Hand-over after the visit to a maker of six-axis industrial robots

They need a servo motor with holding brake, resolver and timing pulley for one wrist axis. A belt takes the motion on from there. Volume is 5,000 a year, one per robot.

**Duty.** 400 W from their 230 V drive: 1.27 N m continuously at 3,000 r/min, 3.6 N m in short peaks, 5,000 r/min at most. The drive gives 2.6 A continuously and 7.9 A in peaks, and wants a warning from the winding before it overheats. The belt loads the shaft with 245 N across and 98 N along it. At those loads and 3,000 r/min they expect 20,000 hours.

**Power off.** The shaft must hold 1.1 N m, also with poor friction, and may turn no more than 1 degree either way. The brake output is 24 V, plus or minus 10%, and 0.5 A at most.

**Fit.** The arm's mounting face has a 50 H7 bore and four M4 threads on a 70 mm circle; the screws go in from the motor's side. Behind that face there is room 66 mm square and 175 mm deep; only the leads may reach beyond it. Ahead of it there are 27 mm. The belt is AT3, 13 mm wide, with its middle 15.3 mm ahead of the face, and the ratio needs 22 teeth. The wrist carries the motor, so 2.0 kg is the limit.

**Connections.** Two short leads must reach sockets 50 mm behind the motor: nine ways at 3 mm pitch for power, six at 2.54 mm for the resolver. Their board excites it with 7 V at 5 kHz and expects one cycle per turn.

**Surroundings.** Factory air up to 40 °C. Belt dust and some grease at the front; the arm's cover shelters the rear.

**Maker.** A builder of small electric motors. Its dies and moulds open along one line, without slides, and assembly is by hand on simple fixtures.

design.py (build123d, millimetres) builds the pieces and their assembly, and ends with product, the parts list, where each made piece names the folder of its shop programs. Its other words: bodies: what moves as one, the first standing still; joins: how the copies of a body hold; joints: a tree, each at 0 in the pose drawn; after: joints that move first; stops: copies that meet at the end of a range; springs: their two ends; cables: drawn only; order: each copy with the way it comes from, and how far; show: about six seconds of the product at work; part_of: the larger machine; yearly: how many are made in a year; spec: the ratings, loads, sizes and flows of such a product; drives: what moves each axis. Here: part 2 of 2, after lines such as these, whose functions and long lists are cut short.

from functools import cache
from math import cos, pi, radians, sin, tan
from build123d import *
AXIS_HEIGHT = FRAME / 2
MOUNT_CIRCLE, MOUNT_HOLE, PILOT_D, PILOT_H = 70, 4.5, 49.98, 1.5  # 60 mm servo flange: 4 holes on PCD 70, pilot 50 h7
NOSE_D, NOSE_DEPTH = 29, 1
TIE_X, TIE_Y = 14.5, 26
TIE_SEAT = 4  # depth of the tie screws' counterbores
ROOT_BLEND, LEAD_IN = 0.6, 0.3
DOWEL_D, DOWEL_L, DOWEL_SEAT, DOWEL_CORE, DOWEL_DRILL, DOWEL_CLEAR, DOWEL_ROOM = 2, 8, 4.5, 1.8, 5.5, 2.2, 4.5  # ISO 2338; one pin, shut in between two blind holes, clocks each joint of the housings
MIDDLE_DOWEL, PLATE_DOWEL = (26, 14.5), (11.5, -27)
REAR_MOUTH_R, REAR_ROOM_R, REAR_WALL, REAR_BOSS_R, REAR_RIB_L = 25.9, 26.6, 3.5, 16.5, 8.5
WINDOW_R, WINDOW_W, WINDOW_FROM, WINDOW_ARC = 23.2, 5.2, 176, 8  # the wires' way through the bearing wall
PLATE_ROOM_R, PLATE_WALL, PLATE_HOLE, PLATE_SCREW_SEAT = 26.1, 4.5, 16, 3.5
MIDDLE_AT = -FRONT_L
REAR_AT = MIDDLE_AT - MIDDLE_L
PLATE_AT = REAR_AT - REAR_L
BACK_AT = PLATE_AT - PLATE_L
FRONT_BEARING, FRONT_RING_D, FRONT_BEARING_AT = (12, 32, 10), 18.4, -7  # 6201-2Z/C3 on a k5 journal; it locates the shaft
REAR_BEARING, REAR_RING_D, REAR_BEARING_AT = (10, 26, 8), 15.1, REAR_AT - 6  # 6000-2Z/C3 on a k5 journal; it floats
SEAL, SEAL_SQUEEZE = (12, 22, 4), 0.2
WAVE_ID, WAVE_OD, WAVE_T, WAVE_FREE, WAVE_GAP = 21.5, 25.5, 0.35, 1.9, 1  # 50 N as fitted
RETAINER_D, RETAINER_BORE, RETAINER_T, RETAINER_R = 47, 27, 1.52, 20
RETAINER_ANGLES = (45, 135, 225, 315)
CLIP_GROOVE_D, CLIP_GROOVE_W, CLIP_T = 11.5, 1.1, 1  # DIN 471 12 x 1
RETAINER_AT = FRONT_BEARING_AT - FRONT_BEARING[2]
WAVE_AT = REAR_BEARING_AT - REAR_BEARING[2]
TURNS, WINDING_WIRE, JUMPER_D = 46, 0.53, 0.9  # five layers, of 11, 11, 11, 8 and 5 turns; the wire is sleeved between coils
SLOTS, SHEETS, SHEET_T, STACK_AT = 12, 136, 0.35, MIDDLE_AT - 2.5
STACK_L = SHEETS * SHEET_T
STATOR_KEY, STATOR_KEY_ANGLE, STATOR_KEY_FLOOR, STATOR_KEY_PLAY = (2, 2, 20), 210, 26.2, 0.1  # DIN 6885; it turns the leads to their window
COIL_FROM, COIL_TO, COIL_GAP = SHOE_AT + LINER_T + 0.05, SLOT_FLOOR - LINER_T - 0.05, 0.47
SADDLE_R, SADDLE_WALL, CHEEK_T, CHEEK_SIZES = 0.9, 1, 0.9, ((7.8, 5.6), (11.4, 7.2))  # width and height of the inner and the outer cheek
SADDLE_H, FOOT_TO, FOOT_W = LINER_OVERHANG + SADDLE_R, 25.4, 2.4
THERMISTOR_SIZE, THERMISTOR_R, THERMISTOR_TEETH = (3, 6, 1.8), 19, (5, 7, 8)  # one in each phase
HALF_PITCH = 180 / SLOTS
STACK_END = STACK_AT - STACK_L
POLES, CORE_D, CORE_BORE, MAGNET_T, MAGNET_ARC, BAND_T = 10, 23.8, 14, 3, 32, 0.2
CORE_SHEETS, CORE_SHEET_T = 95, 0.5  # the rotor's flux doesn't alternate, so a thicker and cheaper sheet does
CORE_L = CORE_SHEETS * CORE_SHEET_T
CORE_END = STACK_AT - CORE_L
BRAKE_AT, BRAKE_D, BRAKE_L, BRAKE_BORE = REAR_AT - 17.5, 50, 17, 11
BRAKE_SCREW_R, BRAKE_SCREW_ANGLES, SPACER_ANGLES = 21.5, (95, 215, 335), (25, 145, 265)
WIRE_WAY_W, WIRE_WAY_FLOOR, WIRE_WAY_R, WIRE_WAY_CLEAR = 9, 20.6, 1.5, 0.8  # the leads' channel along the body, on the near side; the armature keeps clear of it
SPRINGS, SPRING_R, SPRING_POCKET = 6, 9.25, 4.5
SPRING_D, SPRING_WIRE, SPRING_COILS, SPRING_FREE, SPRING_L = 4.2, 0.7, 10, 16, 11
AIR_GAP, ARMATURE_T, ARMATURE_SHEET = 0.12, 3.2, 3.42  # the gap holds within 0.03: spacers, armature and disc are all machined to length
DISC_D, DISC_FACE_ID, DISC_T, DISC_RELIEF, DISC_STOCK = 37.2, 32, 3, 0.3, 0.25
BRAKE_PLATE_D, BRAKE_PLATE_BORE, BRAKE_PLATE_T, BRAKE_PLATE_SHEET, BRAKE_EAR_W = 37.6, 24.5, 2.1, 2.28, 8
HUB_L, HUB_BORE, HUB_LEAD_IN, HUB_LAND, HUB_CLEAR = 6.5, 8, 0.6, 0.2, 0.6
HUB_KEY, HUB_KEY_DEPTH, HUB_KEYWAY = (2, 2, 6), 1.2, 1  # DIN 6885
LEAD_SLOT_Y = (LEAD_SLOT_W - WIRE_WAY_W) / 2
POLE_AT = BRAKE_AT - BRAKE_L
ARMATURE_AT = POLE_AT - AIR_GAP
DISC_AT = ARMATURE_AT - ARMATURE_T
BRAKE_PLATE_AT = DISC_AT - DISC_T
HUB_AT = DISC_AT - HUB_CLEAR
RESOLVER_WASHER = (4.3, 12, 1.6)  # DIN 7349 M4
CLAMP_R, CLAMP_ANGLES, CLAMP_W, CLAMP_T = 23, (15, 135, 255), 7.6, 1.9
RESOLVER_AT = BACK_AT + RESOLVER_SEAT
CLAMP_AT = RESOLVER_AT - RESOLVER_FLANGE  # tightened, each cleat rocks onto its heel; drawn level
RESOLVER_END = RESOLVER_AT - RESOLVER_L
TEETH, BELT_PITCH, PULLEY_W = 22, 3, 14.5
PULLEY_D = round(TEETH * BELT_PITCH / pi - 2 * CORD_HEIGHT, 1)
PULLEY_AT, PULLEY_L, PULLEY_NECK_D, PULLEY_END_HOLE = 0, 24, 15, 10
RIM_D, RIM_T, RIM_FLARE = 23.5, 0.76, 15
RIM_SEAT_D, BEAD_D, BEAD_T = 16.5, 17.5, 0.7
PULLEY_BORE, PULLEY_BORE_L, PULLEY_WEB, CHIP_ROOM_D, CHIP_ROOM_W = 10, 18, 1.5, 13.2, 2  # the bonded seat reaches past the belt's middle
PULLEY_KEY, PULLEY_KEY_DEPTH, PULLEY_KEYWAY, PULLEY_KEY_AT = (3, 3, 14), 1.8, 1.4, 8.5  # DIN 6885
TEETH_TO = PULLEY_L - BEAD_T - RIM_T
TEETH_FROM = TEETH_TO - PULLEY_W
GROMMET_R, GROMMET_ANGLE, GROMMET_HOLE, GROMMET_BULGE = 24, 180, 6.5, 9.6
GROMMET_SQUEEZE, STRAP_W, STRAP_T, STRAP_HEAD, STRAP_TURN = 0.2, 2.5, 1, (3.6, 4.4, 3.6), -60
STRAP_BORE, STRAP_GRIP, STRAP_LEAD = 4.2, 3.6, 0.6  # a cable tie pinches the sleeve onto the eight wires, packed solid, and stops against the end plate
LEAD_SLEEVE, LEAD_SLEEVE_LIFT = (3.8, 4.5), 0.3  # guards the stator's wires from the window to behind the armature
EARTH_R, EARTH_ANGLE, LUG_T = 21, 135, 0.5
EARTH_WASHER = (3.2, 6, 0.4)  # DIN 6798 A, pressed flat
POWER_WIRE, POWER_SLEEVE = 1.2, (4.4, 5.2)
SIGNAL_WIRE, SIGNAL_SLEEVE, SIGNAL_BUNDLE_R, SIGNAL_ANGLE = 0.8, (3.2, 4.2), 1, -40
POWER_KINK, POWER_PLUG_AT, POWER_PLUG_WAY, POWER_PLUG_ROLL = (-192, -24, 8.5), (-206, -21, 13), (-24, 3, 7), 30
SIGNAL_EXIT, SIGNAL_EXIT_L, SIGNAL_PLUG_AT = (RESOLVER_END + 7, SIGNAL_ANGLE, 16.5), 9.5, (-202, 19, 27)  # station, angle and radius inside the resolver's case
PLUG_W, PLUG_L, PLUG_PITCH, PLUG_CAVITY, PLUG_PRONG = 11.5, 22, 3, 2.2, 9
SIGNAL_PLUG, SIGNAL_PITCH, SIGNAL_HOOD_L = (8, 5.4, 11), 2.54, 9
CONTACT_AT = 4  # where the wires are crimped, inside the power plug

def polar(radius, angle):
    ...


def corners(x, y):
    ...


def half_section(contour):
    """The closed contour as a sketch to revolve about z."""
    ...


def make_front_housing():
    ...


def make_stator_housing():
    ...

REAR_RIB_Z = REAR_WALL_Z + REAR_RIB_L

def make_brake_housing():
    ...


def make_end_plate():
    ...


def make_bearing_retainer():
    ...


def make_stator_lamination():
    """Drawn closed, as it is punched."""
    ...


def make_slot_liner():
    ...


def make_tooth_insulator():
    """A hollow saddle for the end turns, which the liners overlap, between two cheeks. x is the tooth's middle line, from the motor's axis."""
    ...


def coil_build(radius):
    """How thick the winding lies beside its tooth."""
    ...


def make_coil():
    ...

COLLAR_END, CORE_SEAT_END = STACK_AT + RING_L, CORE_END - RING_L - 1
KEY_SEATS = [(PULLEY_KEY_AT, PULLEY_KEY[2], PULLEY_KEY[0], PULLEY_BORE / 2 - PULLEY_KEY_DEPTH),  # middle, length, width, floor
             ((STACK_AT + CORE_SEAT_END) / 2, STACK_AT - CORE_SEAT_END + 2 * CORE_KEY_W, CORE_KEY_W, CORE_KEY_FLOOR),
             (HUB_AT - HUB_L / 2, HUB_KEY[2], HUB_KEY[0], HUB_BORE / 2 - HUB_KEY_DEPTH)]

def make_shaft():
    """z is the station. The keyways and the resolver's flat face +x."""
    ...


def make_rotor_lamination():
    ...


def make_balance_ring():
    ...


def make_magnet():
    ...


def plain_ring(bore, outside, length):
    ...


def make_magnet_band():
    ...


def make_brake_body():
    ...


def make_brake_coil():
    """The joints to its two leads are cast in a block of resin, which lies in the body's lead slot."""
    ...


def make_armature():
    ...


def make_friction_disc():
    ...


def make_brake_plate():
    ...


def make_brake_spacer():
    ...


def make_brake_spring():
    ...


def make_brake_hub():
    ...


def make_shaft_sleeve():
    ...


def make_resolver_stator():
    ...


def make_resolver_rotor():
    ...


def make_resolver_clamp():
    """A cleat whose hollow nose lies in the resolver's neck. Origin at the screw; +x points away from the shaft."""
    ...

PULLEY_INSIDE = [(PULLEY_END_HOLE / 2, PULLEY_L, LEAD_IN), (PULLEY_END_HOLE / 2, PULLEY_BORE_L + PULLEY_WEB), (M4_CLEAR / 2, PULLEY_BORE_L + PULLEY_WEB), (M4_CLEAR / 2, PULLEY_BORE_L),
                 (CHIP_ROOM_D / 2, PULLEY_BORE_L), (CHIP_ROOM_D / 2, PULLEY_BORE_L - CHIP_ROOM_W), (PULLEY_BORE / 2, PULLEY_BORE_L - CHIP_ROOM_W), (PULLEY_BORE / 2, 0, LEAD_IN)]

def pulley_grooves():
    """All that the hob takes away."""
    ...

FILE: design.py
def pulley_body(outside):
    """The pulley within the given outer contour, with its teeth and keyway."""
    with BuildPart() as pulley:
        revolve(half_section([*outside, *PULLEY_INSIDE]), Axis.Z)
        extrude(pulley_grooves(), amount=PULLEY_W, mode=Mode.SUBTRACT)
        Box(PULLEY_BORE / 2 + PULLEY_KEYWAY, PULLEY_KEY[0] + 0.02, PULLEY_BORE_L - CHIP_ROOM_W, align=(Align.MIN, Align.CENTER, Align.MIN), mode=Mode.SUBTRACT)
    return pulley.part


def make_pulley():
    """As staked: a bead is rolled over each rim."""
    seat, bead, inner, outer = RIM_SEAT_D / 2, BEAD_D / 2, TEETH_FROM - RIM_T, TEETH_TO + RIM_T
    return pulley_body([(PULLEY_NECK_D / 2, 0, LEAD_IN), (PULLEY_NECK_D / 2, inner - BEAD_T), (bead, inner - BEAD_T), (bead, inner), (seat, inner), (seat, TEETH_FROM),
                        (RIM_D / 2, TEETH_FROM), (RIM_D / 2, TEETH_TO), (seat, TEETH_TO), (seat, outer), (bead, outer), (bead, PULLEY_L)])


def rim_line(lift, reach=RIM_D / 2):
    """The dished face of a rim, so far above its underside: flat, then flared away from the belt."""
    knee = PULLEY_D / 2 - lift * tan(radians(RIM_FLARE / 2))
    return [(knee, lift), (reach, lift + (reach - knee) * tan(radians(RIM_FLARE)))]


def make_pulley_rim():
    with BuildPart() as rim:
        bore = RIM_SEAT_D / 2 + 0.02
        revolve(half_section([(bore, 0), *rim_line(0), *rim_line(RIM_T)[::-1], (bore, RIM_T)]), Axis.Z)
    return rim.part


# ---------------------------------------------------------------- bought parts

def screw(d, length, button=False):
    """ISO 4762, or ISO 7380 with a button head."""
    head, high, key = {(3, False): (5.5, 3, 2.5), (4, False): (7, 4, 3), (3, True): (5.7, 1.65, 2), (4, True): (7.6, 2.2, 2.5)}[d, button]
    with BuildPart() as part:
        with BuildSketch(Plane.XZ):
            with BuildLine():
                Polyline((key * 0.6, high), (0, high), (0, -length), (0.38 * d, -length), (d / 2, 0.12 * d - length), (d / 2, 0), (head / 2, 0))
                if button:
                    Line((head / 2, 0), (head / 2, 0.15 * high))
                    RadiusArc((head / 2, 0.15 * high), (key * 0.6, high), -head * 0.55)
                else:
                    Polyline((head / 2, 0), (head / 2, 0.9 * high), (0.45 * head, high), (key * 0.6, high))
            make_face()
        revolve(axis=Axis.Z)
        with BuildSketch(Plane.XY.offset(high)):
            RegularPolygon(key / 2, 6, major_radius=False)
        extrude(amount=-0.55 * high, mode=Mode.SUBTRACT)
    return part.part


def parallel_key(width, height, length):
    """DIN 6885 A, standing on x = 0."""
    with BuildPart() as key:
        with BuildSketch(Plane.YZ):
            SlotOverall(length, width, rotation=90)
        extrude(amount=height)
    return key.part


def make_dowel():
    with BuildPart() as pin:
        Cylinder(DOWEL_D / 2, DOWEL_L, align=(Align.CENTER, Align.CENTER, Align.MIN))
        chamfer(pin.edges().filter_by(GeomType.CIRCLE), 0.2)
    return pin.part


def make_circlip():
    with BuildPart() as clip:
        with BuildSketch():
            with Locations((-0.4, 0)):
                Circle(CLIP_GROOVE_D / 2 + 1.3)
            with Locations((7.3, 1.9), (7.3, -1.9)):
                Circle(1.6)
                Circle(0.85, mode=Mode.SUBTRACT)
            Circle(CLIP_GROOVE_D / 2, mode=Mode.SUBTRACT)
            Rectangle(CLIP_GROOVE_D, 0.8, align=(Align.MIN, Align.CENTER), mode=Mode.SUBTRACT)
        extrude(amount=CLIP_T)
    return clip.part


def make_shaft_seal():
    lip, r, width = SEAL[0] / 2, (SEAL[1] + SEAL_SQUEEZE) / 2, SEAL[2]
    with BuildPart() as seal:
        revolve(half_section([(lip + 0.5, 0), (r, 0, LEAD_IN), (r, -width, LEAD_IN), (r - 1.2, -width), (r - 1.2, -1.1), (lip + 1.6, -1.1), (lip + 1.6, 0.6 - width),
                              (lip + 0.5, 0.6 - width), (lip, 1.3 - width), (lip, 1.6 - width), (lip + 0.5, -1.2)]), Axis.Z)
    return seal.part


def make_wave_washer():
    """Three waves, as fitted."""
    swing = (WAVE_GAP - WAVE_T) / 2 + 0.02
    with BuildPart() as washer:
        edges = [Edge.make_spline([Vector(*polar(d / 2, a), swing * cos(radians(3 * a)) - (WAVE_GAP + WAVE_T) / 2) for a in range(0, 360, 10)], periodic=True) for d in (WAVE_ID, WAVE_OD)]
        add(Solid.extrude(Face.make_surface_from_curves(*edges), (0, 0, WAVE_T)))
    return washer.part


def make_thermistor():
    """A bead in its insulating sleeves."""
    with BuildPart() as bead:
        Box(*THERMISTOR_SIZE, align=(Align.CENTER, Align.CENTER, Align.MAX))
        fillet(bead.edges().filter_by(Axis.Z), 0.8)
    return bead.part


def make_earth_lug():
    with BuildPart() as lug:
        with BuildSketch():
            Circle(2.9)
            Rectangle(2.4, 5, align=(Align.CENTER, Align.MIN))
            Circle(1.6, mode=Mode.SUBTRACT)
        extrude(amount=LUG_T)
        with BuildSketch(Plane.XZ.offset(-4)):
            with Locations((0, 1.1)):
                Circle(1.1)
        extrude(amount=-3)
    return lug.part


def make_grommet():
    bore, hole = (POWER_SLEEVE[1] - GROMMET_SQUEEZE) / 2, GROMMET_HOLE / 2
    with BuildPart() as grommet:
        revolve(half_section([(bore, -1), (hole + 1, -1, LEAD_IN), (hole + 1, 0), (hole, 0), (hole, PLATE_WALL), (hole + 0.5, PLATE_WALL), (hole - 0.2, PLATE_WALL + 1), (bore, PLATE_WALL + 1)]), Axis.Z)
    return grommet.part


def make_cable_tie():
    """Drawn tight round the sleeve, its head toward -x and its tail cut off."""
    bore = STRAP_BORE / 2
    with BuildPart() as tie:
        with BuildSketch():
            Circle(bore + STRAP_T)
            Circle(bore, mode=Mode.SUBTRACT)
        extrude(amount=STRAP_W)
        with Locations((-bore - STRAP_T / 2, 0)):
            Box(*STRAP_HEAD, align=(Align.MAX, Align.CENTER, Align.MIN))
    return tie.part


PLUG_WAYS = [(x * PLUG_PITCH, y * PLUG_PITCH) for x in (-1, 0, 1) for y in (-1, 0, 1)]
PINS = {"brake": 0, "0 V": 1, "thermistor": 2, "earth": 4, "U": 6, "W": 7, "V": 8}  # the earth and two empty ways part the phases from the low-voltage pins: 4.9 mm of air


def make_power_plug():
    """Wires enter at z = 0. A hood on one side and two guide pins on the other key it; a latch lies on each flank."""
    half = PLUG_W / 2
    with BuildPart() as plug:
        with BuildSketch():
            RectangleRounded(PLUG_W, PLUG_W, 0.5)
        extrude(amount=PLUG_L)
        with BuildSketch():
            RectangleRounded(PLUG_W + 1, PLUG_W + 1, 0.5)
        extrude(amount=1.5)
        with BuildSketch(Plane.XY.offset(PLUG_L - 8)):
            RectangleRounded(PLUG_W + 1, PLUG_W + 2.4, 0.5)
        extrude(amount=8)
        with BuildSketch(Plane.YZ):
            Polygon((half - 0.6, PLUG_L), (half + 1.2, PLUG_L), (half + 0.4, PLUG_L + 0.8 * PLUG_PRONG), (half - 0.6, PLUG_L + 0.8 * PLUG_PRONG), align=None)
        extrude(amount=half - 2, both=True)
        with Locations([(x, -half + 0.2, PLUG_L) for x in (0.7 - half, half - 0.7)]):
            Cylinder(0.9, PLUG_PRONG, align=(Align.CENTER, Align.CENTER, Align.MIN))
            with Locations((0, 0, PLUG_PRONG)):
                Sphere(1.15)
        for side in (1, -1):
            latch = [(half, 5), (half + 1.9, 8), (half + 1.9, PLUG_L + 1), (half + 2.3, PLUG_L + 1), (half + 1.6, PLUG_L + 4), (half + 1, PLUG_L + 4), (half + 1, 9), (half, 8)]
            with BuildSketch(Plane.XZ):
                with BuildLine():
                    Polyline([(side * x, z) for x, z in latch], close=True)
                make_face()
            extrude(amount=1.6, both=True)
        with Locations(PLUG_WAYS):
            Hole(PLUG_CAVITY / 2, PLUG_L + 1)
    return plug.part


def make_power_contact():
    r = PLUG_CAVITY / 2
    with BuildPart() as contact:
        revolve(half_section([(0, CONTACT_AT), (r, CONTACT_AT), (r, PLUG_L - 4), (0.55, PLUG_L - 3), (0.55, PLUG_L + 3, LEAD_IN), (0, PLUG_L + 3)]), Axis.Z)
    return contact.part


SIGNAL_WAYS = [(x * SIGNAL_PITCH, y * SIGNAL_PITCH / 2) for x, y in ((1, 1), (0, 1), (-1, 1), (-1, -1), (0, -1), (1, -1))]


def make_signal_plug():
    wide, high, length = SIGNAL_PLUG
    with BuildPart() as plug:
        with BuildSketch(Plane.XY.offset(SIGNAL_HOOD_L)):
            RectangleRounded(wide, high, 0.4)
            with Locations((0, high / 2)):
                Rectangle(1.6, 1.4)
        extrude(amount=length)
        with BuildSketch(Plane.XY.offset(SIGNAL_HOOD_L + length)):
            with Locations(SIGNAL_WAYS):
                Rectangle(1.1, 1.1)
        extrude(amount=-6, mode=Mode.SUBTRACT)
    return plug.part


def make_signal_hood():
    wide, high, _ = SIGNAL_PLUG
    with BuildPart() as hood:
        with BuildSketch():
            RectangleRounded(wide + 0.6, high + 0.8, 1)
        extrude(amount=SIGNAL_HOOD_L)
        chamfer(hood.edges().group_by(Axis.Z)[0], 0.7)
        with BuildSketch(Plane.XY.offset(2)):
            RectangleRounded(wide - 1, high - 0.8, 0.6)
        extrude(amount=SIGNAL_HOOD_L, mode=Mode.SUBTRACT)
        Hole((SIGNAL_SLEEVE[1] - GROMMET_SQUEEZE) / 2, 3)
    return hood.part


# ---------------------------------------------------------------- places

SHAFT_FRAME = Location(Plane.YZ.shift_origin((0, 0, AXIS_HEIGHT)))
FORWARD, BACKWARD = [1, 0, 0], [-1, 0, 0]


def at(station, angle=0, radius=0, flip=False):
    """A piece's place; flip turns its z toward the resolver."""
    return SHAFT_FRAME * Location((0, 0, station), angle) * Location((radius, 0, 0), (180 * flip, 0, 0))


def at_xy(station, x, y, flip=False):
    return SHAFT_FRAME * Location((x, y, station), (180 * flip, 0, 0))


def spot(station, angle=0, radius=0):
    return at(station, angle, radius).position


def way(angle, out=0, round_=0, ahead=0):
    """A direction at that angle: outward, round the shaft and toward the pulley."""
    return (Vector(0, *polar(out, angle)) + Vector(0, *polar(round_, angle + 90)) + Vector(ahead, 0, 0)).normalized()


def facing(origin, direction, roll=0):
    """A frame with z along the direction and x level."""
    z = Vector(direction).normalized()
    return Location(Plane(origin, x_dir=Vector(0, 0, 1).cross(z), z_dir=z)) * Location((0, 0, 0), roll)


STRAP_AT = BACK_AT + PLATE_WALL + 1
STRAP_NECK_L = 1  # where the sleeve swells to its own size again
POWER_PLUG = facing(POWER_PLUG_AT, POWER_PLUG_WAY, POWER_PLUG_ROLL)
SIGNAL_BEND = spot(*SIGNAL_EXIT) + way(SIGNAL_ANGLE, 1, 0, -1) * SIGNAL_EXIT_L
SIGNAL_WAY = (Vector(SIGNAL_PLUG_AT) - SIGNAL_BEND).normalized()
SIGNAL_PLUG_PLACE = facing(SIGNAL_PLUG_AT, SIGNAL_WAY)


@cache
def power_path():
    kink = Vector(POWER_KINK)
    with BuildLine() as path:
        FilletPolyline(spot(STRAP_AT - STRAP_NECK_L, GROMMET_ANGLE, GROMMET_R), spot(BACK_AT - 4, GROMMET_ANGLE, GROMMET_R), kink,
                       kink + (Vector(POWER_PLUG_AT) - kink).normalized() * 3.5, radius=8)
    return path.wire()


def lead_path(lift=0.0):
    """The bundle's way past the brake, straight from the window toward the grommet."""
    up = Vector(0, 0, lift)
    return Wire([Edge.make_line(spot(BRAKE_AT + REAR_WALL - 1, GROMMET_ANGLE, WINDOW_R) + up, spot(DISC_AT + 0.5, GROMMET_ANGLE, GROMMET_R) + up)])


@cache
def signal_path():
    with BuildLine() as path:
        FilletPolyline(spot(*SIGNAL_EXIT), SIGNAL_BEND, Vector(SIGNAL_PLUG_AT) + SIGNAL_WAY * 2, radius=6)
    return path.wire()


def sleeve_along(path, bore, outside):
    with BuildPart() as sleeve:
        with BuildSketch(Plane(path @ 0, z_dir=path % 0)):
            Circle(outside / 2)
            Circle(bore / 2, mode=Mode.SUBTRACT)
        sweep(path=path)
    return sleeve.part


def make_lead_sleeve():
    return sleeve_along(lead_path(LEAD_SLEEVE_LIFT), *LEAD_SLEEVE)


def make_power_sleeve():
    """Necked where the cable tie pinches it."""
    (bore, outside), end = POWER_SLEEVE, STRAP_W + STRAP_LEAD
    with BuildPart() as neck:
        revolve(half_section([(bore / 2, -STRAP_NECK_L), (outside / 2, -STRAP_NECK_L), (STRAP_BORE / 2, 0), (STRAP_BORE / 2, STRAP_W), (STRAP_BORE / 2 + 0.3, end),
                              (STRAP_GRIP / 2 + 0.2, end), (STRAP_GRIP / 2, STRAP_W), (STRAP_GRIP / 2, 0)]), Axis.Z)
    with BuildPart() as sleeve:
        add(sleeve_along(power_path(), bore, outside))
        with Locations(at(STRAP_AT, GROMMET_ANGLE, GROMMET_R)):
            add(neck.part)
    return sleeve.part


def make_signal_sleeve():
    return sleeve_along(signal_path(), *SIGNAL_SLEEVE)


# ---------------------------------------------------------------- wiring

# Tooth and sense of each coil, in series from the lead to the star point; +1 is clockwise, seen from the bore.
# Neighbours of one phase are wound against each other, neighbours of different phases alike. With ten poles U, V and W lie 120 degrees apart.
PHASE_COILS = {"U": ((6, +1), (7, -1), (0, -1), (1, +1)),
               "V": ((8, -1), (9, +1), (2, +1), (3, -1)),
               "W": ((5, +1), (4, -1), (11, -1), (10, +1))}
JUMPER_AT, LEAD_R = STACK_AT + CHEEK_SIZES[1][1] + 1.5, 22  # links and star point lie at the pulley end, leads and thermistors at the other
# Places in the power lead's bundle: x points away from the shaft, y up. The two thin wires share the sixth place round the middle one.
BUNDLE = {"U": (0, 0), "W": polar(POWER_WIRE, 0), "earth": polar(POWER_WIRE, 60), "thermistor": polar(1.4, 103), "thermistor 0 V": polar(1.4, 137),
          "V": polar(POWER_WIRE, 180), "0 V": polar(POWER_WIRE, 240), "brake": polar(POWER_WIRE, 300)}


def tooth_angle(tooth):
    return tooth * 360 / SLOTS


def end_turn(radius, front=False):
    """Station of a coil's rear or front end at that radius."""
    height = SADDLE_H + coil_build(radius)
    return STACK_AT + height if front else STACK_END - height


THERMISTORS = [at(end_turn(THERMISTOR_R), tooth_angle(k), THERMISTOR_R) * Location((0, 0, 0), (0, HALF_PITCH, 0)) for k in THERMISTOR_TEETH]
LUG_AT = REAR_AT + REAR_RIB_Z
EARTH_LUG = at(LUG_AT, EARTH_ANGLE, EARTH_R)


def cable(d, colour, points):
    return {"d": d, "finish": colour, "through": [["stator", [round(v, 2) for v in p], [round(v, 3) for v in Vector(t)]] for p, t in points]}


def jumper(first, second, radius):
    """Sleeved winding wire from one coil to another, round the front end turns."""
    start = tooth_angle(first)
    turn = (tooth_angle(second - first) - 181) % -360 + 181
    sense, steps = (1 if turn > 0 else -1), max(round(abs(turn) / 30) - 1, 0)
    between = [start + sense * (HALF_PITCH + (abs(turn) - 2 * HALF_PITCH) * k / max(steps, 1)) for k in range(steps + 1)]
    return [(spot(end_turn(radius, True), start + sense * 2, radius), way(start, 0, sense, 1)), *[(spot(JUMPER_AT, a, radius), way(a, 0, sense)) for a in between],
            (spot(end_turn(radius, True), start + turn - sense * 2, radius), way(start + turn, 0, sense, -1))]


def from_coil(phase, sense):
    """A phase's lead starts at its joint, which is sleeved, laced to the end turn and varnished with it; the lacing is not drawn."""
    angle = tooth_angle(PHASE_COILS[phase][0][0])
    return spot(end_turn(LEAD_R), angle, LEAD_R), way(angle, 0, sense, -0.6)


def from_thermistor(number, sense, across, arriving=False):
    """A wire at the end of a bead that faces that way round the shaft."""
    bead = Plane(THERMISTORS[number])
    direction = bead.y_dir * sense - bead.z_dir * 0.3
    return bead.from_local_coords((across, sense * THERMISTOR_SIZE[1] / 2, -THERMISTOR_SIZE[2] / 2)), direction.normalized() * (-1 if arriving else 1)


def from_brake_coil(wire, depth):
    """Out of the resin block, and along the channel beside the lead sleeve."""
    side = (BUNDLE[wire][0], LEAD_SLOT_Y - 0.1)
    return [(at_xy(POLE_AT + depth, -WIRE_WAY_FLOOR, LEAD_SLOT_Y).position, way(GROMMET_ANGLE, 1, 0, -1)),
            (at_xy(ARMATURE_AT, -GROMMET_R - side[0], side[1]).position, way(GROMMET_ANGLE, 0, 0.05, -1)), (in_sleeve(lead_path(), side)[-1][0], way(GROMMET_ANGLE, 0, -0.25, -1))]


def in_sleeve(path, place):
    """A wire's way through a sleeve, at that place in the bundle."""
    ends = [(path @ 0, path % 0), *[(edge @ 1, edge % 1) for edge in path.order_edges()]]
    return [(Plane(facing(point, along)).from_local_coords(place), along) for point, along in ends]


def past_brake(wire):
    return in_sleeve(lead_path(), BUNDLE[wire])


def to_power_plug(wire, pin=None, aside=0.0):
    """Through the cable tie and the power sleeve to the wire's contact."""
    plug, (x, y) = Plane(POWER_PLUG), PLUG_WAYS[PINS[pin or wire]]
    tie = Plane(facing(spot(STRAP_AT + STRAP_W, GROMMET_ANGLE, GROMMET_R), BACKWARD))
    return [(tie.from_local_coords(BUNDLE[wire]), BACKWARD), *in_sleeve(power_path(), BUNDLE[wire]),
            *[(plug.from_local_coords((x, y + aside, z)), plug.z_dir) for z in (0.5, CONTACT_AT)]]


def power_wires():
    lug, level = Plane(EARTH_LUG), end_turn(COIL_TO) - 2.5
    over_rib = [(spot(level, BRAKE_SCREW_ANGLES[1] - 5, radius), way(BRAKE_SCREW_ANGLES[1] - 5, 0, -1, -0.2)) for radius in (LEAD_R, LEAD_R - 1.5)]
    over_coil = spot(end_turn(THERMISTOR_R) - 1.2, GROMMET_ANGLE, THERMISTOR_R - 0.5), way(GROMMET_ANGLE, 0, 1)
    return [
        cable(POWER_WIRE, "green plastic", [(lug.from_local_coords((0, 7, 1.1)), lug.y_dir), *past_brake("earth"), *to_power_plug("earth")]),
        cable(POWER_WIRE, "red plastic", [from_coil("U", 0), *past_brake("U"), *to_power_plug("U")]),
        cable(POWER_WIRE, "white plastic", [from_coil("V", -1), over_rib[0], *past_brake("V"), *to_power_plug("V")]),
        cable(POWER_WIRE, "black plastic", [from_coil("W", 1), *past_brake("W"), *to_power_plug("W")]),
        cable(SIGNAL_WIRE, "white plastic", [from_thermistor(0, 1, 0.5), *past_brake("thermistor"), *to_power_plug("thermistor")]),
        cable(SIGNAL_WIRE, "white plastic", [from_thermistor(2, -1, 0.5), over_rib[1], *past_brake("thermistor 0 V"), *to_power_plug("thermistor 0 V", "0 V", 0.6)]),
        cable(SIGNAL_WIRE, "white plastic", [from_thermistor(0, 1, -0.5), over_coil, from_thermistor(1, -1, -0.5, True)]),
        cable(SIGNAL_WIRE, "white plastic", [from_thermistor(1, 1, -0.5), from_thermistor(2, -1, -0.5, True)]),
        cable(POWER_WIRE, "blue plastic", [*from_brake_coil("0 V", 5.2), *to_power_plug("0 V", aside=-0.4)]),
        cable(POWER_WIRE, "red plastic", [*from_brake_coil("brake", 7.6), *to_power_plug("brake")]),
    ]


def winding_links():
    teeth = [[tooth for tooth, _ in coils] for coils in PHASE_COILS.values()]
    links = [jumper(a, b, COIL_FROM + 1.5 * (k + 1)) for k, phase in enumerate(teeth) for a, b in zip(phase, phase[1:])]
    star = [jumper(phase[-1], teeth[0][-1], COIL_TO - 0.6) for phase in teeth[1:]]
    return [cable(JUMPER_D, "#c9b870 plastic", points) for points in links + star]


def signal_wires():
    plug = Plane(SIGNAL_PLUG_PLACE)
    return [cable(SIGNAL_WIRE, colour + " plastic", [*in_sleeve(signal_path(), polar(SIGNAL_BUNDLE_R, 30 + 60 * k)), (plug.from_local_coords((*pin, SIGNAL_HOOD_L)), plug.z_dir)])
            for k, (colour, pin) in enumerate(zip(("red", "white", "yellow", "blue", "red", "black"), SIGNAL_WAYS))]


if __name__ == "__main__":
    stator_sheet, rotor_sheet, insulator, coil, liner = make_stator_lamination(), make_rotor_lamination(), make_tooth_insulator(), make_coil(), make_slot_liner()
    magnet, balance_ring, rim, spacer, spring, clamp = make_magnet(), make_balance_ring(), make_pulley_rim(), make_brake_spacer(), make_brake_spring(), make_resolver_clamp()
    tie_screw, retainer_screw, brake_screw, plate_screw, clamp_screw = screw(3, 90), screw(3, 8), screw(3, 25), screw(3, 12), screw(3, 6)
    spacer_screw, end_screw, contact = screw(3, 16, True), screw(4, 10, True), make_power_contact()
    dowel, thermistor, teeth = make_dowel(), make_thermistor(), [tooth_angle(k) for k in range(SLOTS)]
    assembly = Compound(children=[
        at(0) * make_front_housing(),  # Front housing-1
        at(MIDDLE_AT) * make_stator_housing(),  # Stator housing-1
        at(REAR_AT) * make_brake_housing(),  # Brake housing-1
        at(PLATE_AT) * make_end_plate(),  # End plate-1
        *[at_xy(-TIE_SEAT, x, y) * tie_screw for x, y in corners(TIE_X, TIE_Y)],  # Tie screw
        *[at_xy(BACK_AT + PLATE_SCREW_SEAT, x, y, True) * plate_screw for x, y in corners(TIE_Y, TIE_X)],  # End plate screw
        at_xy(MIDDLE_AT + DOWEL_SEAT, *MIDDLE_DOWEL, True) * dowel,  # Dowel-1
        at_xy(REAR_AT - DOWEL_SEAT, *MIDDLE_DOWEL) * dowel,  # Dowel-2
        at_xy(PLATE_AT + DOWEL_SEAT, *PLATE_DOWEL, True) * dowel,  # Dowel-3
        at(-NOSE_DEPTH) * make_shaft_seal(),  # Shaft seal-1
        at(RETAINER_AT) * plain_ring(FRONT_BEARING[0], FRONT_RING_D, FRONT_BEARING[2]),  # Front bearing inner ring-1
        at(RETAINER_AT) * plain_ring(FRONT_RING_D + 0.6, *FRONT_BEARING[1:]),  # Front bearing outer ring-1
        at(FRONT_BEARING_AT) * make_circlip(),  # Circlip-1
        at(RETAINER_AT, flip=True) * make_bearing_retainer(),  # Bearing retainer-1
        *[at(RETAINER_AT - RETAINER_T, a, RETAINER_R, True) * retainer_screw for a in RETAINER_ANGLES],  # Retainer screw
        at(WAVE_AT) * plain_ring(REAR_BEARING[0], REAR_RING_D, REAR_BEARING[2]),  # Rear bearing inner ring-1
        at(WAVE_AT) * plain_ring(REAR_RING_D + 0.6, *REAR_BEARING[1:]),  # Rear bearing outer ring-1
        at(WAVE_AT) * make_wave_washer(),  # Wave washer-1
        *[at(STACK_AT - (k + 1) * SHEET_T) * stator_sheet for k in range(SHEETS)],  # Stator lamination
        at(STACK_END + STATOR_KEY[2] / 2, STATOR_KEY_ANGLE, STATOR_KEY_FLOOR) * parallel_key(*STATOR_KEY),  # Stator key-1
        *[at(STACK_AT - STACK_L / 2, a, flip=flip) * liner for flip in (False, True) for a in teeth],  # Slot liner
        *[at(station, a, flip=flip) * insulator for station, flip in ((STACK_AT, False), (STACK_END, True)) for a in teeth],  # Tooth insulator
        *[at(STACK_AT - STACK_L / 2, a) * coil for a in teeth],  # Coil
        *[place * thermistor for place in THERMISTORS],  # Thermistor
        EARTH_LUG * make_earth_lug(),  # Earth lug-1
        at(LUG_AT + LUG_T, EARTH_ANGLE, EARTH_R) * plain_ring(*EARTH_WASHER),  # Earth washer-1
        at(LUG_AT + LUG_T + EARTH_WASHER[2], EARTH_ANGLE, EARTH_R) * screw(3, 8, True),  # Earth screw-1
        at(0) * make_shaft(),  # Shaft-1
        *[at(station) * balance_ring for station in (COLLAR_END, CORE_END)],  # Balance ring
        *[at(STACK_AT - (k + 1) * CORE_SHEET_T) * rotor_sheet for k in range(CORE_SHEETS)],  # Rotor lamination
        *[at(STACK_AT - 0.05, k * 360 / POLES - MAGNET_ARC / 2) * magnet for k in range(POLES)],  # Magnet
        at(CORE_END) * make_magnet_band(),  # Magnet band-1
        at(BRAKE_AT) * make_brake_body(),  # Brake body-1
        at(POLE_AT + 0.5) * make_brake_coil(),  # Brake coil-1
        *[at(ARMATURE_AT, k * 360 / SPRINGS, SPRING_R) * spring for k in range(SPRINGS)],  # Brake spring
        at(DISC_AT) * make_armature(),  # Brake armature-1
        at(DISC_AT - DISC_T / 2) * make_friction_disc(),  # Friction disc-1
        *[at(POLE_AT, a, BRAKE_SCREW_R) * spacer for a in SPACER_ANGLES],  # Brake spacer
        at(BRAKE_PLATE_AT - BRAKE_PLATE_T) * make_brake_plate(),  # Brake plate-1
        *[at(BRAKE_PLATE_AT - BRAKE_PLATE_T, a, BRAKE_SCREW_R, True) * spacer_screw for a in SPACER_ANGLES],  # Spacer screw
        *[at(POLE_AT, a, BRAKE_SCREW_R, True) * brake_screw for a in BRAKE_SCREW_ANGLES],  # Brake screw
        at(KEY_SEATS[2][0], 0, KEY_SEATS[2][3]) * parallel_key(*HUB_KEY),  # Hub key-1
        at(HUB_AT) * make_brake_hub(),  # Brake hub-1
        at(HUB_AT - HUB_L) * make_shaft_sleeve(),  # Shaft sleeve-1
        at(RESOLVER_AT) * make_resolver_stator(),  # Resolver stator-1
        at(RESOLVER_AT) * make_resolver_rotor(),  # Resolver rotor-1
        at(RESOLVER_END, flip=True) * plain_ring(*RESOLVER_WASHER),  # Resolver washer-1
        *[at(CLAMP_AT, a, CLAMP_R, True) * clamp for a in CLAMP_ANGLES],  # Resolver clamp
        *[at(CLAMP_AT - CLAMP_T, a, CLAMP_R, True) * clamp_screw for a in CLAMP_ANGLES],  # Clamp screw
        at(KEY_SEATS[0][0], 0, KEY_SEATS[0][3]) * parallel_key(*PULLEY_KEY),  # Pulley key-1
        at(PULLEY_AT) * make_pulley(),  # Pulley-1
        *[at(PULLEY_AT + z, flip=flip) * rim for z, flip in ((TEETH_FROM, True), (TEETH_TO, False))],  # Pulley rim
        at(PULLEY_AT + PULLEY_BORE_L + PULLEY_WEB) * end_screw,  # Shaft end screw-1
        at(RESOLVER_END - RESOLVER_WASHER[2], flip=True) * end_screw,  # Shaft end screw-2
        at(BACK_AT, GROMMET_ANGLE, GROMMET_R) * make_grommet(),  # Grommet-1
        make_lead_sleeve(),  # Lead sleeve-1
        make_power_sleeve(),  # Power sleeve-1
        at(STRAP_AT, GROMMET_ANGLE, GROMMET_R) * Location((0, 0, 0), STRAP_TURN) * make_cable_tie(),  # Cable tie-1
        POWER_PLUG * make_power_plug(),  # Power plug-1
        *[POWER_PLUG * Location(PLUG_WAYS[k]) * contact for k in PINS.values()],  # Power contact
        make_signal_sleeve(),  # Signal sleeve-1
        SIGNAL_PLUG_PLACE * make_signal_hood(),  # Signal plug hood-1
        SIGNAL_PLUG_PLACE * make_signal_plug(),  # Signal plug-1
    ])


# ---------------------------------------------------------------- product

def copies(name, count, first=1):
    return [f"{name}-{k}" for k in range(first, first + count)]


def made(folder, material, finish, **more):
    return {"folder": folder, "material": material, "finish": finish, **more}


def bought(name, material, finish, grams, **more):
    return {"bought": name, "material": material, "finish": finish, "grams": grams, **more}


def put(names, direction=None, travel=30, **more):
    step = {"put": [names] if isinstance(names, str) else names, **more}
    return step | {"from": list(direction), "travel": travel} if direction else step


def stacked(sheets):
    return [[a, b, "glue"] for a, b in zip(sheets, sheets[1:])]


ORANGE = "#d67a2c paint"
RESOLVER = "brushless resolver, size 15 in a 39 mm case, one speed, 7 V 5 kHz, without bearings"
LOCATING_BEARING = "ball bearing 6201-2Z/C3, PFPE grease for 200 C"
FLOATING_BEARING = "ball bearing 6000-2Z/C3, PFPE grease for 200 C"

STATOR_SHEETS, ROTOR_SHEETS = copies("Stator lamination", SHEETS), copies("Rotor lamination", CORE_SHEETS)
FRONT_RINGS, REAR_RINGS = (["Front bearing outer ring-1", "Front bearing inner ring-1"], ["Rear bearing outer ring-1", "Rear bearing inner ring-1"])

product = {
    "name": "Robot wrist servo motor with brake, resolver and timing pulley",
    "yearly": 5000,
    "part_of": "wrist of a six-axis industrial robot",
    "pieces": {
        "Front housing": made("front_housing", "aluminium A380", ORANGE, inside="aluminium"),
        "Stator housing": made("stator_housing", "aluminium 6063-T6", ORANGE, inside="aluminium"),
        "Brake housing": made("brake_housing", "aluminium A380", ORANGE, inside="aluminium"),
        "End plate": made("end_plate", "aluminium A380", ORANGE),
        "Bearing retainer": made("bearing_retainer", "steel DC01", "zinc steel"),
        "Stator lamination": made("stator_lamination", "electrical steel M270-35A", "grey steel"),
        "Slot liner": made("slot_liner", "PET", "white plastic"),  # class F polyester film, faced with fleece
        "Tooth insulator": made("tooth_insulator", "PPS-GF40", "black plastic"),  # class F
        "Shaft": made("shaft", "steel C45", "steel"),
        "Rotor lamination": made("rotor_lamination", "electrical steel M400-50A", "grey steel"),
        "Balance ring": made("balance_ring", "brass C360", "brass"),
        "Brake body": made("brake_body", "free-cutting steel 11SMnPb30", "zinc steel"),
        "Brake armature": made("brake_armature", "steel DC01", "phosphated steel"),
        "Friction disc": made("friction_disc", "bakelite", "#5a4632 plastic"),  # a fibre-filled phenolic friction compound, 0.4 on steel when new
        "Brake plate": made("brake_plate", "steel DC01", "phosphated steel"),
        "Brake spacer": made("brake_spacer", "stainless steel 303", "stainless steel"),
        "Brake spring": made("brake_spring", "spring steel", "steel"),
        "Brake hub": made("brake_hub", "sintered steel", "grey steel"),
        "Shaft sleeve": made("shaft_sleeve", "stainless steel 303", "stainless steel"),
        "Resolver clamp": made("resolver_clamp", "structural steel S355", "zinc steel"),
        "Pulley": made("pulley", "steel C45", "blackened steel", set=True),
        "Pulley rim": made("pulley_rim", "steel DC01", "blackened steel"),
        "Coil": bought(f"enamelled copper wire {WINDING_WIRE} mm, class F, {TURNS} turns, 230 V 2.6 A", "copper", "copper", 11.4),
        "Magnet": bought(f"NdFeB arc magnet N45SH, R{CORE_D / 2} x {MAGNET_T} x {CORE_L - 0.1:.1f}, {MAGNET_ARC} degrees", "NdFeB", "nickel", 8),
        "Magnet band": bought("resin-loaded glass banding tape 0.2 mm", "glass fibre", "#c9b870 plastic", 1.7),
        "Thermistor": bought("PTC winding thermistor 140 C, one of a DIN 44082 triplet, in two shrink sleeves, 4 kV", "ceramic", "blue plastic", 0.1),
        "Brake coil": bought("self-bonded copper coil 24 V 9 W, 1320 turns of 0.212 mm, 63 ohm", "copper", "copper", 42),
        "Resolver stator": bought(RESOLVER, "steel", "#cfd6dc metal", 55),
        "Resolver rotor": bought(RESOLVER, "steel", "steel", 24),
        "Front bearing inner ring": bought(LOCATING_BEARING, "bearing steel 100Cr6", "steel", 10),
        "Front bearing outer ring": bought(LOCATING_BEARING, "bearing steel 100Cr6", "steel", 27),
        "Rear bearing inner ring": bought(FLOATING_BEARING, "bearing steel 100Cr6", "steel", 5),
        "Rear bearing outer ring": bought(FLOATING_BEARING, "bearing steel 100Cr6", "steel", 14),
        "Wave washer": bought(f"wave spring washer {WAVE_ID} x {WAVE_OD} x {WAVE_T} for bearing preload, free height {WAVE_FREE}, 50 N", "spring steel", "blackened steel", 0.4, flexible=True),
        "Circlip": bought("circlip DIN 471 12 x 1", "spring steel", "blackened steel", 0.5, flexible=True),
        "Shaft seal": bought("narrow radial shaft seal 12 x 22 x 4 FKM", "rubber FKM", "black rubber", 2),
        "Pulley key": bought("parallel key DIN 6885 A 3 x 3 x 14", "steel C45", "steel", 0.9),
        "Stator key": bought("parallel key DIN 6885 A 2 x 2 x 20", "steel C45", "steel", 0.6),
        "Dowel": {"bought": f"ISO2338 {DOWEL_D}x{DOWEL_L}"},
        "Hub key": bought("parallel key DIN 6885 A 2 x 2 x 6", "steel C45", "steel", 0.2),
        "Tie screw": bought("socket head motor tie bolt M3 x 90, class 10.9", "alloy steel", "blackened steel", 5.4,
                            threads=[{"male": True, "d": 3, "pitch": 0.5, "from": [0, 0, -72], "to": [0, 0, -90]}]),
        "End plate screw": {"bought": "ISO4762 M3x12", "finish": "blackened steel"},
        "Retainer screw": {"bought": "ISO4762 M3x8"},
        "Earth screw": {"bought": "ISO7380 M3x8"},
        "Earth washer": bought("serrated lock washer DIN 6798 A 3.2", "spring steel", "zinc steel", 0.05),
        "Brake screw": {"bought": "ISO4762 M3x25"},
        "Spacer screw": {"bought": "ISO7380 M3x16"},
        "Clamp screw": {"bought": "ISO4762 M3x6", "finish": "blackened steel"},
        "Shaft end screw": {"bought": "ISO7380 M4x10", "finish": "blackened steel"},
        "Resolver washer": bought("heavy washer DIN 7349 M4", "steel", "zinc steel", 1.2),
        "Earth lug": bought("crimp ring terminal M3, AWG 22", "copper", "tin", 0.2),
        "Grommet": bought("grommet 5 x 6.5 for a 4.5 mm wall", "silicone", "black rubber", 0.2),
        "Cable tie": bought("heat-stabilised cable tie 2.5 x 100, 80 N, cut short", "PA6", "black plastic", 0.1, flexible=True),
        "Lead sleeve": bought("silicone-glass insulating sleeve 3.8 mm, 4 kV", "silicone", "#3c3a3e rubber", 0.2, flexible=True),
        "Power sleeve": bought("silicone-glass insulating sleeve 4.4 mm", "silicone", "#3c3a3e rubber", 1, flexible=True),
        "Signal sleeve": bought("silicone-glass insulating sleeve 3.2 mm", "silicone", "#2c2b30 rubber", 0.5, flexible=True),
        "Power plug": bought("latching plug housing, 9 ways at 3 mm, 600 V 8.5 A", "PA6 V0", "#1e1d1c plastic", 3),
        "Power contact": bought("crimp pin contact AWG 20 to 26, 8.5 A, gold-plated", "brass", "gold", 0.3),
        "Signal plug": bought("socket plug, 2 x 3 ways at 2.54 mm, keyed, with crimp contacts, 3 A", "PBT-GF30 V0", "#26262a plastic", 0.9),
        "Signal plug hood": bought("strain relief hood for a 2 x 3 plug", "PA6 V0", "#c4ccd4 plastic", 0.3),
    },
    "bodies": {
        "stator": [],
        "rotor": ["Shaft-1", *ROTOR_SHEETS, *copies("Balance ring", 2), *copies("Magnet", POLES), "Magnet band-1", FRONT_RINGS[1], REAR_RINGS[1], "Circlip-1",
                  "Hub key-1", "Brake hub-1", "Friction disc-1", "Shaft sleeve-1", "Resolver rotor-1", "Resolver washer-1",
                  "Pulley key-1", "Pulley-1", *copies("Pulley rim", 2), *copies("Shaft end screw", 2)],
        "armature": ["Brake armature-1"],
    },
    # Every screw but the earth's is set with medium thread locker: M4 at 1.5 N m, the cleats' at 0.6, the other M3 at 1.1.
    "joins": [
        *stacked(STATOR_SHEETS), *stacked(ROTOR_SHEETS),  # self-bonding varnish: the sheets drop from the die into a heated stacking sleeve and leave it as packs
        *[[sheet, "Stator housing-1", "press"] for sheet in STATOR_SHEETS],  # the housing is heated to 200 C and shrinks on
        ["Stator key-1", "Stator housing-1", "glue"],
        *[[pin, housing, "press"] for pin, housing in zip(copies("Dowel", 3), ("Front housing-1", "Brake housing-1", "Brake housing-1"))],
        *[[piece, "Shaft-1", "glue"] for piece in (*ROTOR_SHEETS, *copies("Balance ring", 2))],  # retaining compound takes up the key's play
        *[[f"Coil-{k}", f"Tooth insulator-{k + end}", "tie"] for k in range(1, SLOTS + 1) for end in (0, SLOTS)],
        *[[f"Slot liner-{k + side}", f"Coil-{k}", "glue"] for k in range(1, SLOTS + 1) for side in (0, SLOTS)],  # vacuum varnish
        *[[bead, f"Coil-{tooth + 1}", "glue"] for bead, tooth in zip(copies("Thermistor", 3), THERMISTOR_TEETH)],
        *[[ring, "Shaft-1", "press"] for ring in (FRONT_RINGS[1], REAR_RINGS[1])],
        [FRONT_RINGS[0], "Front housing-1", "glue"],  # a compound that can be undone; it stops the ring creeping in the warm aluminium
        *[[magnet, ring, "glue"] for magnet in copies("Magnet", POLES) for ring in copies("Balance ring", 2)],
        *[["Magnet band-1", magnet, "glue"] for magnet in copies("Magnet", POLES)],
        ["Circlip-1", "Shaft-1", "snap"],
        ["Shaft seal-1", "Front housing-1", "press"],
        ["Brake coil-1", "Brake body-1", "glue"],
        ["Brake hub-1", "Shaft-1", "glue"],  # retaining compound in seat and keyway, so that a stop can't turn the hub and the resolver's rotor that is clamped to it
        ["Pulley-1", "Shaft-1", "glue"],  # retaining compound: 445 mm2 at 5 MPa carry 11 N m without play; the key is the safeguard
        *[["Pulley-1", rim, "stake"] for rim in copies("Pulley rim", 2)],
        ["Grommet-1", "End plate-1", "snap"],
        ["Power sleeve-1", "Grommet-1", "press"],
        ["Cable tie-1", "Power sleeve-1", "tie"],  # drawn to 60 N with a tool, on the wires, while the motor is still open
        *[[contact, "Power plug-1", "press"] for contact in copies("Power contact", len(PINS))],  # each is crimped to its wire and latches in by a lance
        ["Signal sleeve-1", "Resolver stator-1", "glue"],  # potted into the case with the leads
        ["Signal sleeve-1", "Signal plug hood-1", "press"],
        ["Signal plug hood-1", "Signal plug-1", "glue"],  # potted round the crimps
    ],
    "joints": [
        {"name": "brake", "type": "slide", "on": "stator", "moves": "armature", "at": list(spot(ARMATURE_AT)), "axis": FORWARD, "range": [0, AIR_GAP]},
        {"name": "shaft", "type": "hinge", "on": "stator", "moves": "rotor", "at": list(spot(RETAINER_AT)), "axis": FORWARD, "after": {"brake": AIR_GAP}},
    ],
    "stops": [
        {"joint": "brake", "at": 0, "between": ["Brake armature-1", "Friction disc-1"]},
        {"joint": "brake", "at": AIR_GAP, "between": ["Brake armature-1", "Brake body-1"]},
    ],
    "springs": [{"copy": f"Brake spring-{k + 1}", "from": ["stator", list(spot(ARMATURE_AT + SPRING_L, k * 360 / SPRINGS, SPRING_R))],
                 "to": ["armature", list(spot(ARMATURE_AT, k * 360 / SPRINGS, SPRING_R))]} for k in range(SPRINGS)],
    "drives": [
        {"joint": "shaft", "by": ["Coil-1", "Magnet-1"], "rated": 1.27, "peak": 3.6, "speed": 5000 * 6, "brake": True},  # at 2.6 and 7.9 A; 5,000 r/min
    ],
    # Rails, all from the robot's controller by the two plugs:
    #   phases U, V, W: servo drive on 230 V, 2.6 A rated, 7.9 A peak; power plug, black, red and white AWG 22 ETFE wires, to the twelve coils in star
    #   earth: power plug, green wire, to the lug on the brake housing
    #   brake: brake output, 24 V 0.38 A; power plug, red wire and blue wire (0 V), to the brake coil
    #   thermistors, three in series: the drive's sensor input, 2.5 V 1 mA; power plug, two thin white wires, one of them crimped in the brake's 0 V contact
    #   resolver: measuring board, 7 V 5 kHz 50 mA; signal plug, three pairs (excitation, sine, cosine)
    # Every wire of the power lead is insulated for 600 V, so that two layers part the phases from the low-voltage circuits.
    # The robot's cabinet holds the fuses and the drive's overload trip. Its stop circuit cuts the phases and the 24 V; the springs then apply the brake.
    # The housings and the resolver's case are earthed through their unpainted spigots, seats and screws.
    "cables": [*power_wires(), *winding_links(), *signal_wires()],
    "order": [
        {"group": "front end", "steps": [
            put("Front housing-1"), put("Dowel-1", BACKWARD, 10), put(FRONT_RINGS, BACKWARD, 35), put("Bearing retainer-1", BACKWARD), put(copies("Retainer screw", 4), BACKWARD, 35)]},
        {"group": "rotor pack", "steps": [put(ROTOR_SHEETS[0]), *[put(sheet, BACKWARD, 5) for sheet in ROTOR_SHEETS[1:]]]},
        {"group": "stator pack", "steps": [put(STATOR_SHEETS[0]), *[put(sheet, BACKWARD, 5) for sheet in STATOR_SHEETS[1:]]]},
        {"group": "rotor", "steps": [
            put("Shaft-1"), put("Balance ring-1", BACKWARD, 125), put("@rotor pack", BACKWARD, 125), put("Balance ring-2", BACKWARD, 80),
            *[put(f"Magnet-{k + 1}", way(k * 360 / POLES, 1), 10) for k in range(POLES)], put("Magnet band-1", in_place="wound"),
            put(REAR_RINGS, BACKWARD, 70), put("Hub key-1", way(0, 1), 10)]},
        {"group": "wound core", "steps": [
            put("@stator pack"), put(copies("Slot liner", SLOTS), BACKWARD, 55), put(copies("Slot liner", SLOTS, SLOTS + 1), BACKWARD, 55),
            put(copies("Tooth insulator", SLOTS), FORWARD, 10), put(copies("Tooth insulator", SLOTS, SLOTS + 1), BACKWARD, 10),
            put(copies("Coil", SLOTS), in_place="wound"), put(copies("Thermistor", 3), BACKWARD, 10), put("Stator key-1", way(STATOR_KEY_ANGLE, 1), 10)]},
        {"group": "stator", "steps": [put("Stator housing-1"), put("@wound core", BACKWARD, 65)]},
        {"group": "rear end", "steps": [
            put("Brake housing-1"), put("Dowel-2", FORWARD, 10), put("Dowel-3", BACKWARD, 10), put("Wave washer-1", FORWARD, 20), put("Earth lug-1", FORWARD, 15),
            put("Earth washer-1", FORWARD, 15), put("Earth screw-1", FORWARD, 20)]},
        {"group": "brake magnet", "steps": [put("Brake body-1"), put("Brake coil-1", BACKWARD, 15)]},
        {"group": "cover", "steps": [put("End plate-1"), put("Grommet-1", BACKWARD, 10)]},
        {"group": "power plug", "steps": [put("Power plug-1"), put(copies("Power contact", len(PINS)), -Vector(POWER_PLUG_WAY), 30)]},
        {"group": "pulley", "steps": [put("Pulley rim-1"), put("Pulley-1", FORWARD, 10), put("Pulley rim-2", FORWARD, 10)]},
        put("@front end"), put("@rotor", BACKWARD, 60), put("Circlip-1", FORWARD), put("Shaft seal-1", FORWARD),
        put("@stator", BACKWARD, 130), put("@rear end", BACKWARD, 75), put(copies("Tie screw", 4), FORWARD, 100), put("Lead sleeve-1", in_place="threaded"),
        # The brake is built on the shaft, its armature pressed in and held by the coil: the hub is bonded against its shoulder, wiped clean, and centres the loose disc.
        put("@brake magnet", BACKWARD, 55), put(copies("Brake screw", 3), BACKWARD, 40), put(copies("Brake spring", SPRINGS), BACKWARD, 45),
        put("Brake armature-1", BACKWARD, 35), put(copies("Brake spacer", 3), BACKWARD, 35), put("Brake hub-1", BACKWARD, 35), put("Friction disc-1", BACKWARD, 35),
        put("Brake plate-1", BACKWARD), put(copies("Spacer screw", 3), BACKWARD, 45), put("Shaft sleeve-1", BACKWARD),
        # The tie is drawn tight on the finished bundle; the cover then slides down the lead, still straight and without its plug, until the grommet meets the tie.
        put("Power sleeve-1", in_place="threaded"), put("Cable tie-1", in_place="tied"), put("@cover", BACKWARD), put(copies("End plate screw", 4), BACKWARD),
        put(["Resolver stator-1", "Resolver rotor-1"], BACKWARD), put("Resolver washer-1", BACKWARD, 10), put("Shaft end screw-2", BACKWARD, 15),
        *[put(f"Resolver clamp-{k + 1}", way(a, 1), 15) for k, a in enumerate(CLAMP_ANGLES)], put(copies("Clamp screw", 3), BACKWARD),
        put("Pulley key-1", way(0, 1), 10), put("@pulley", FORWARD, 20), put("Shaft end screw-1", FORWARD, 20),
        put("@power plug", POWER_PLUG_WAY, 20),  # the contacts are crimped to the threaded wires before they go into the plug
        put("Signal sleeve-1", in_place="threaded"), put("Signal plug hood-1", SIGNAL_WAY, 10), put("Signal plug-1", SIGNAL_WAY, 10),
    ],
    "show": [
        {"move": {"brake": AIR_GAP}, "seconds": 0.4},
        {"move": {"shaft": 720}, "seconds": 2.4},
        {"move": {"shaft": -180}, "seconds": 2.2},
        {"move": {"shaft": 0}, "seconds": 0.8},
        {"move": {"brake": 0}, "seconds": 0.4},
    ],
    "spec": {
        "grams": 1700,
        "volts": 230, "watts": 400,
        "mates": [["Front housing-1", f"PCD {MOUNT_CIRCLE}"]],
        "loads": [{"on": "Pulley-1", "newtons": 245, "way": [0, 0, -1]}, {"on": "Pulley-1", "newtons": 98, "way": BACKWARD}, {"joint": "shaft", "newton_metres": 3.6}],
    },
}
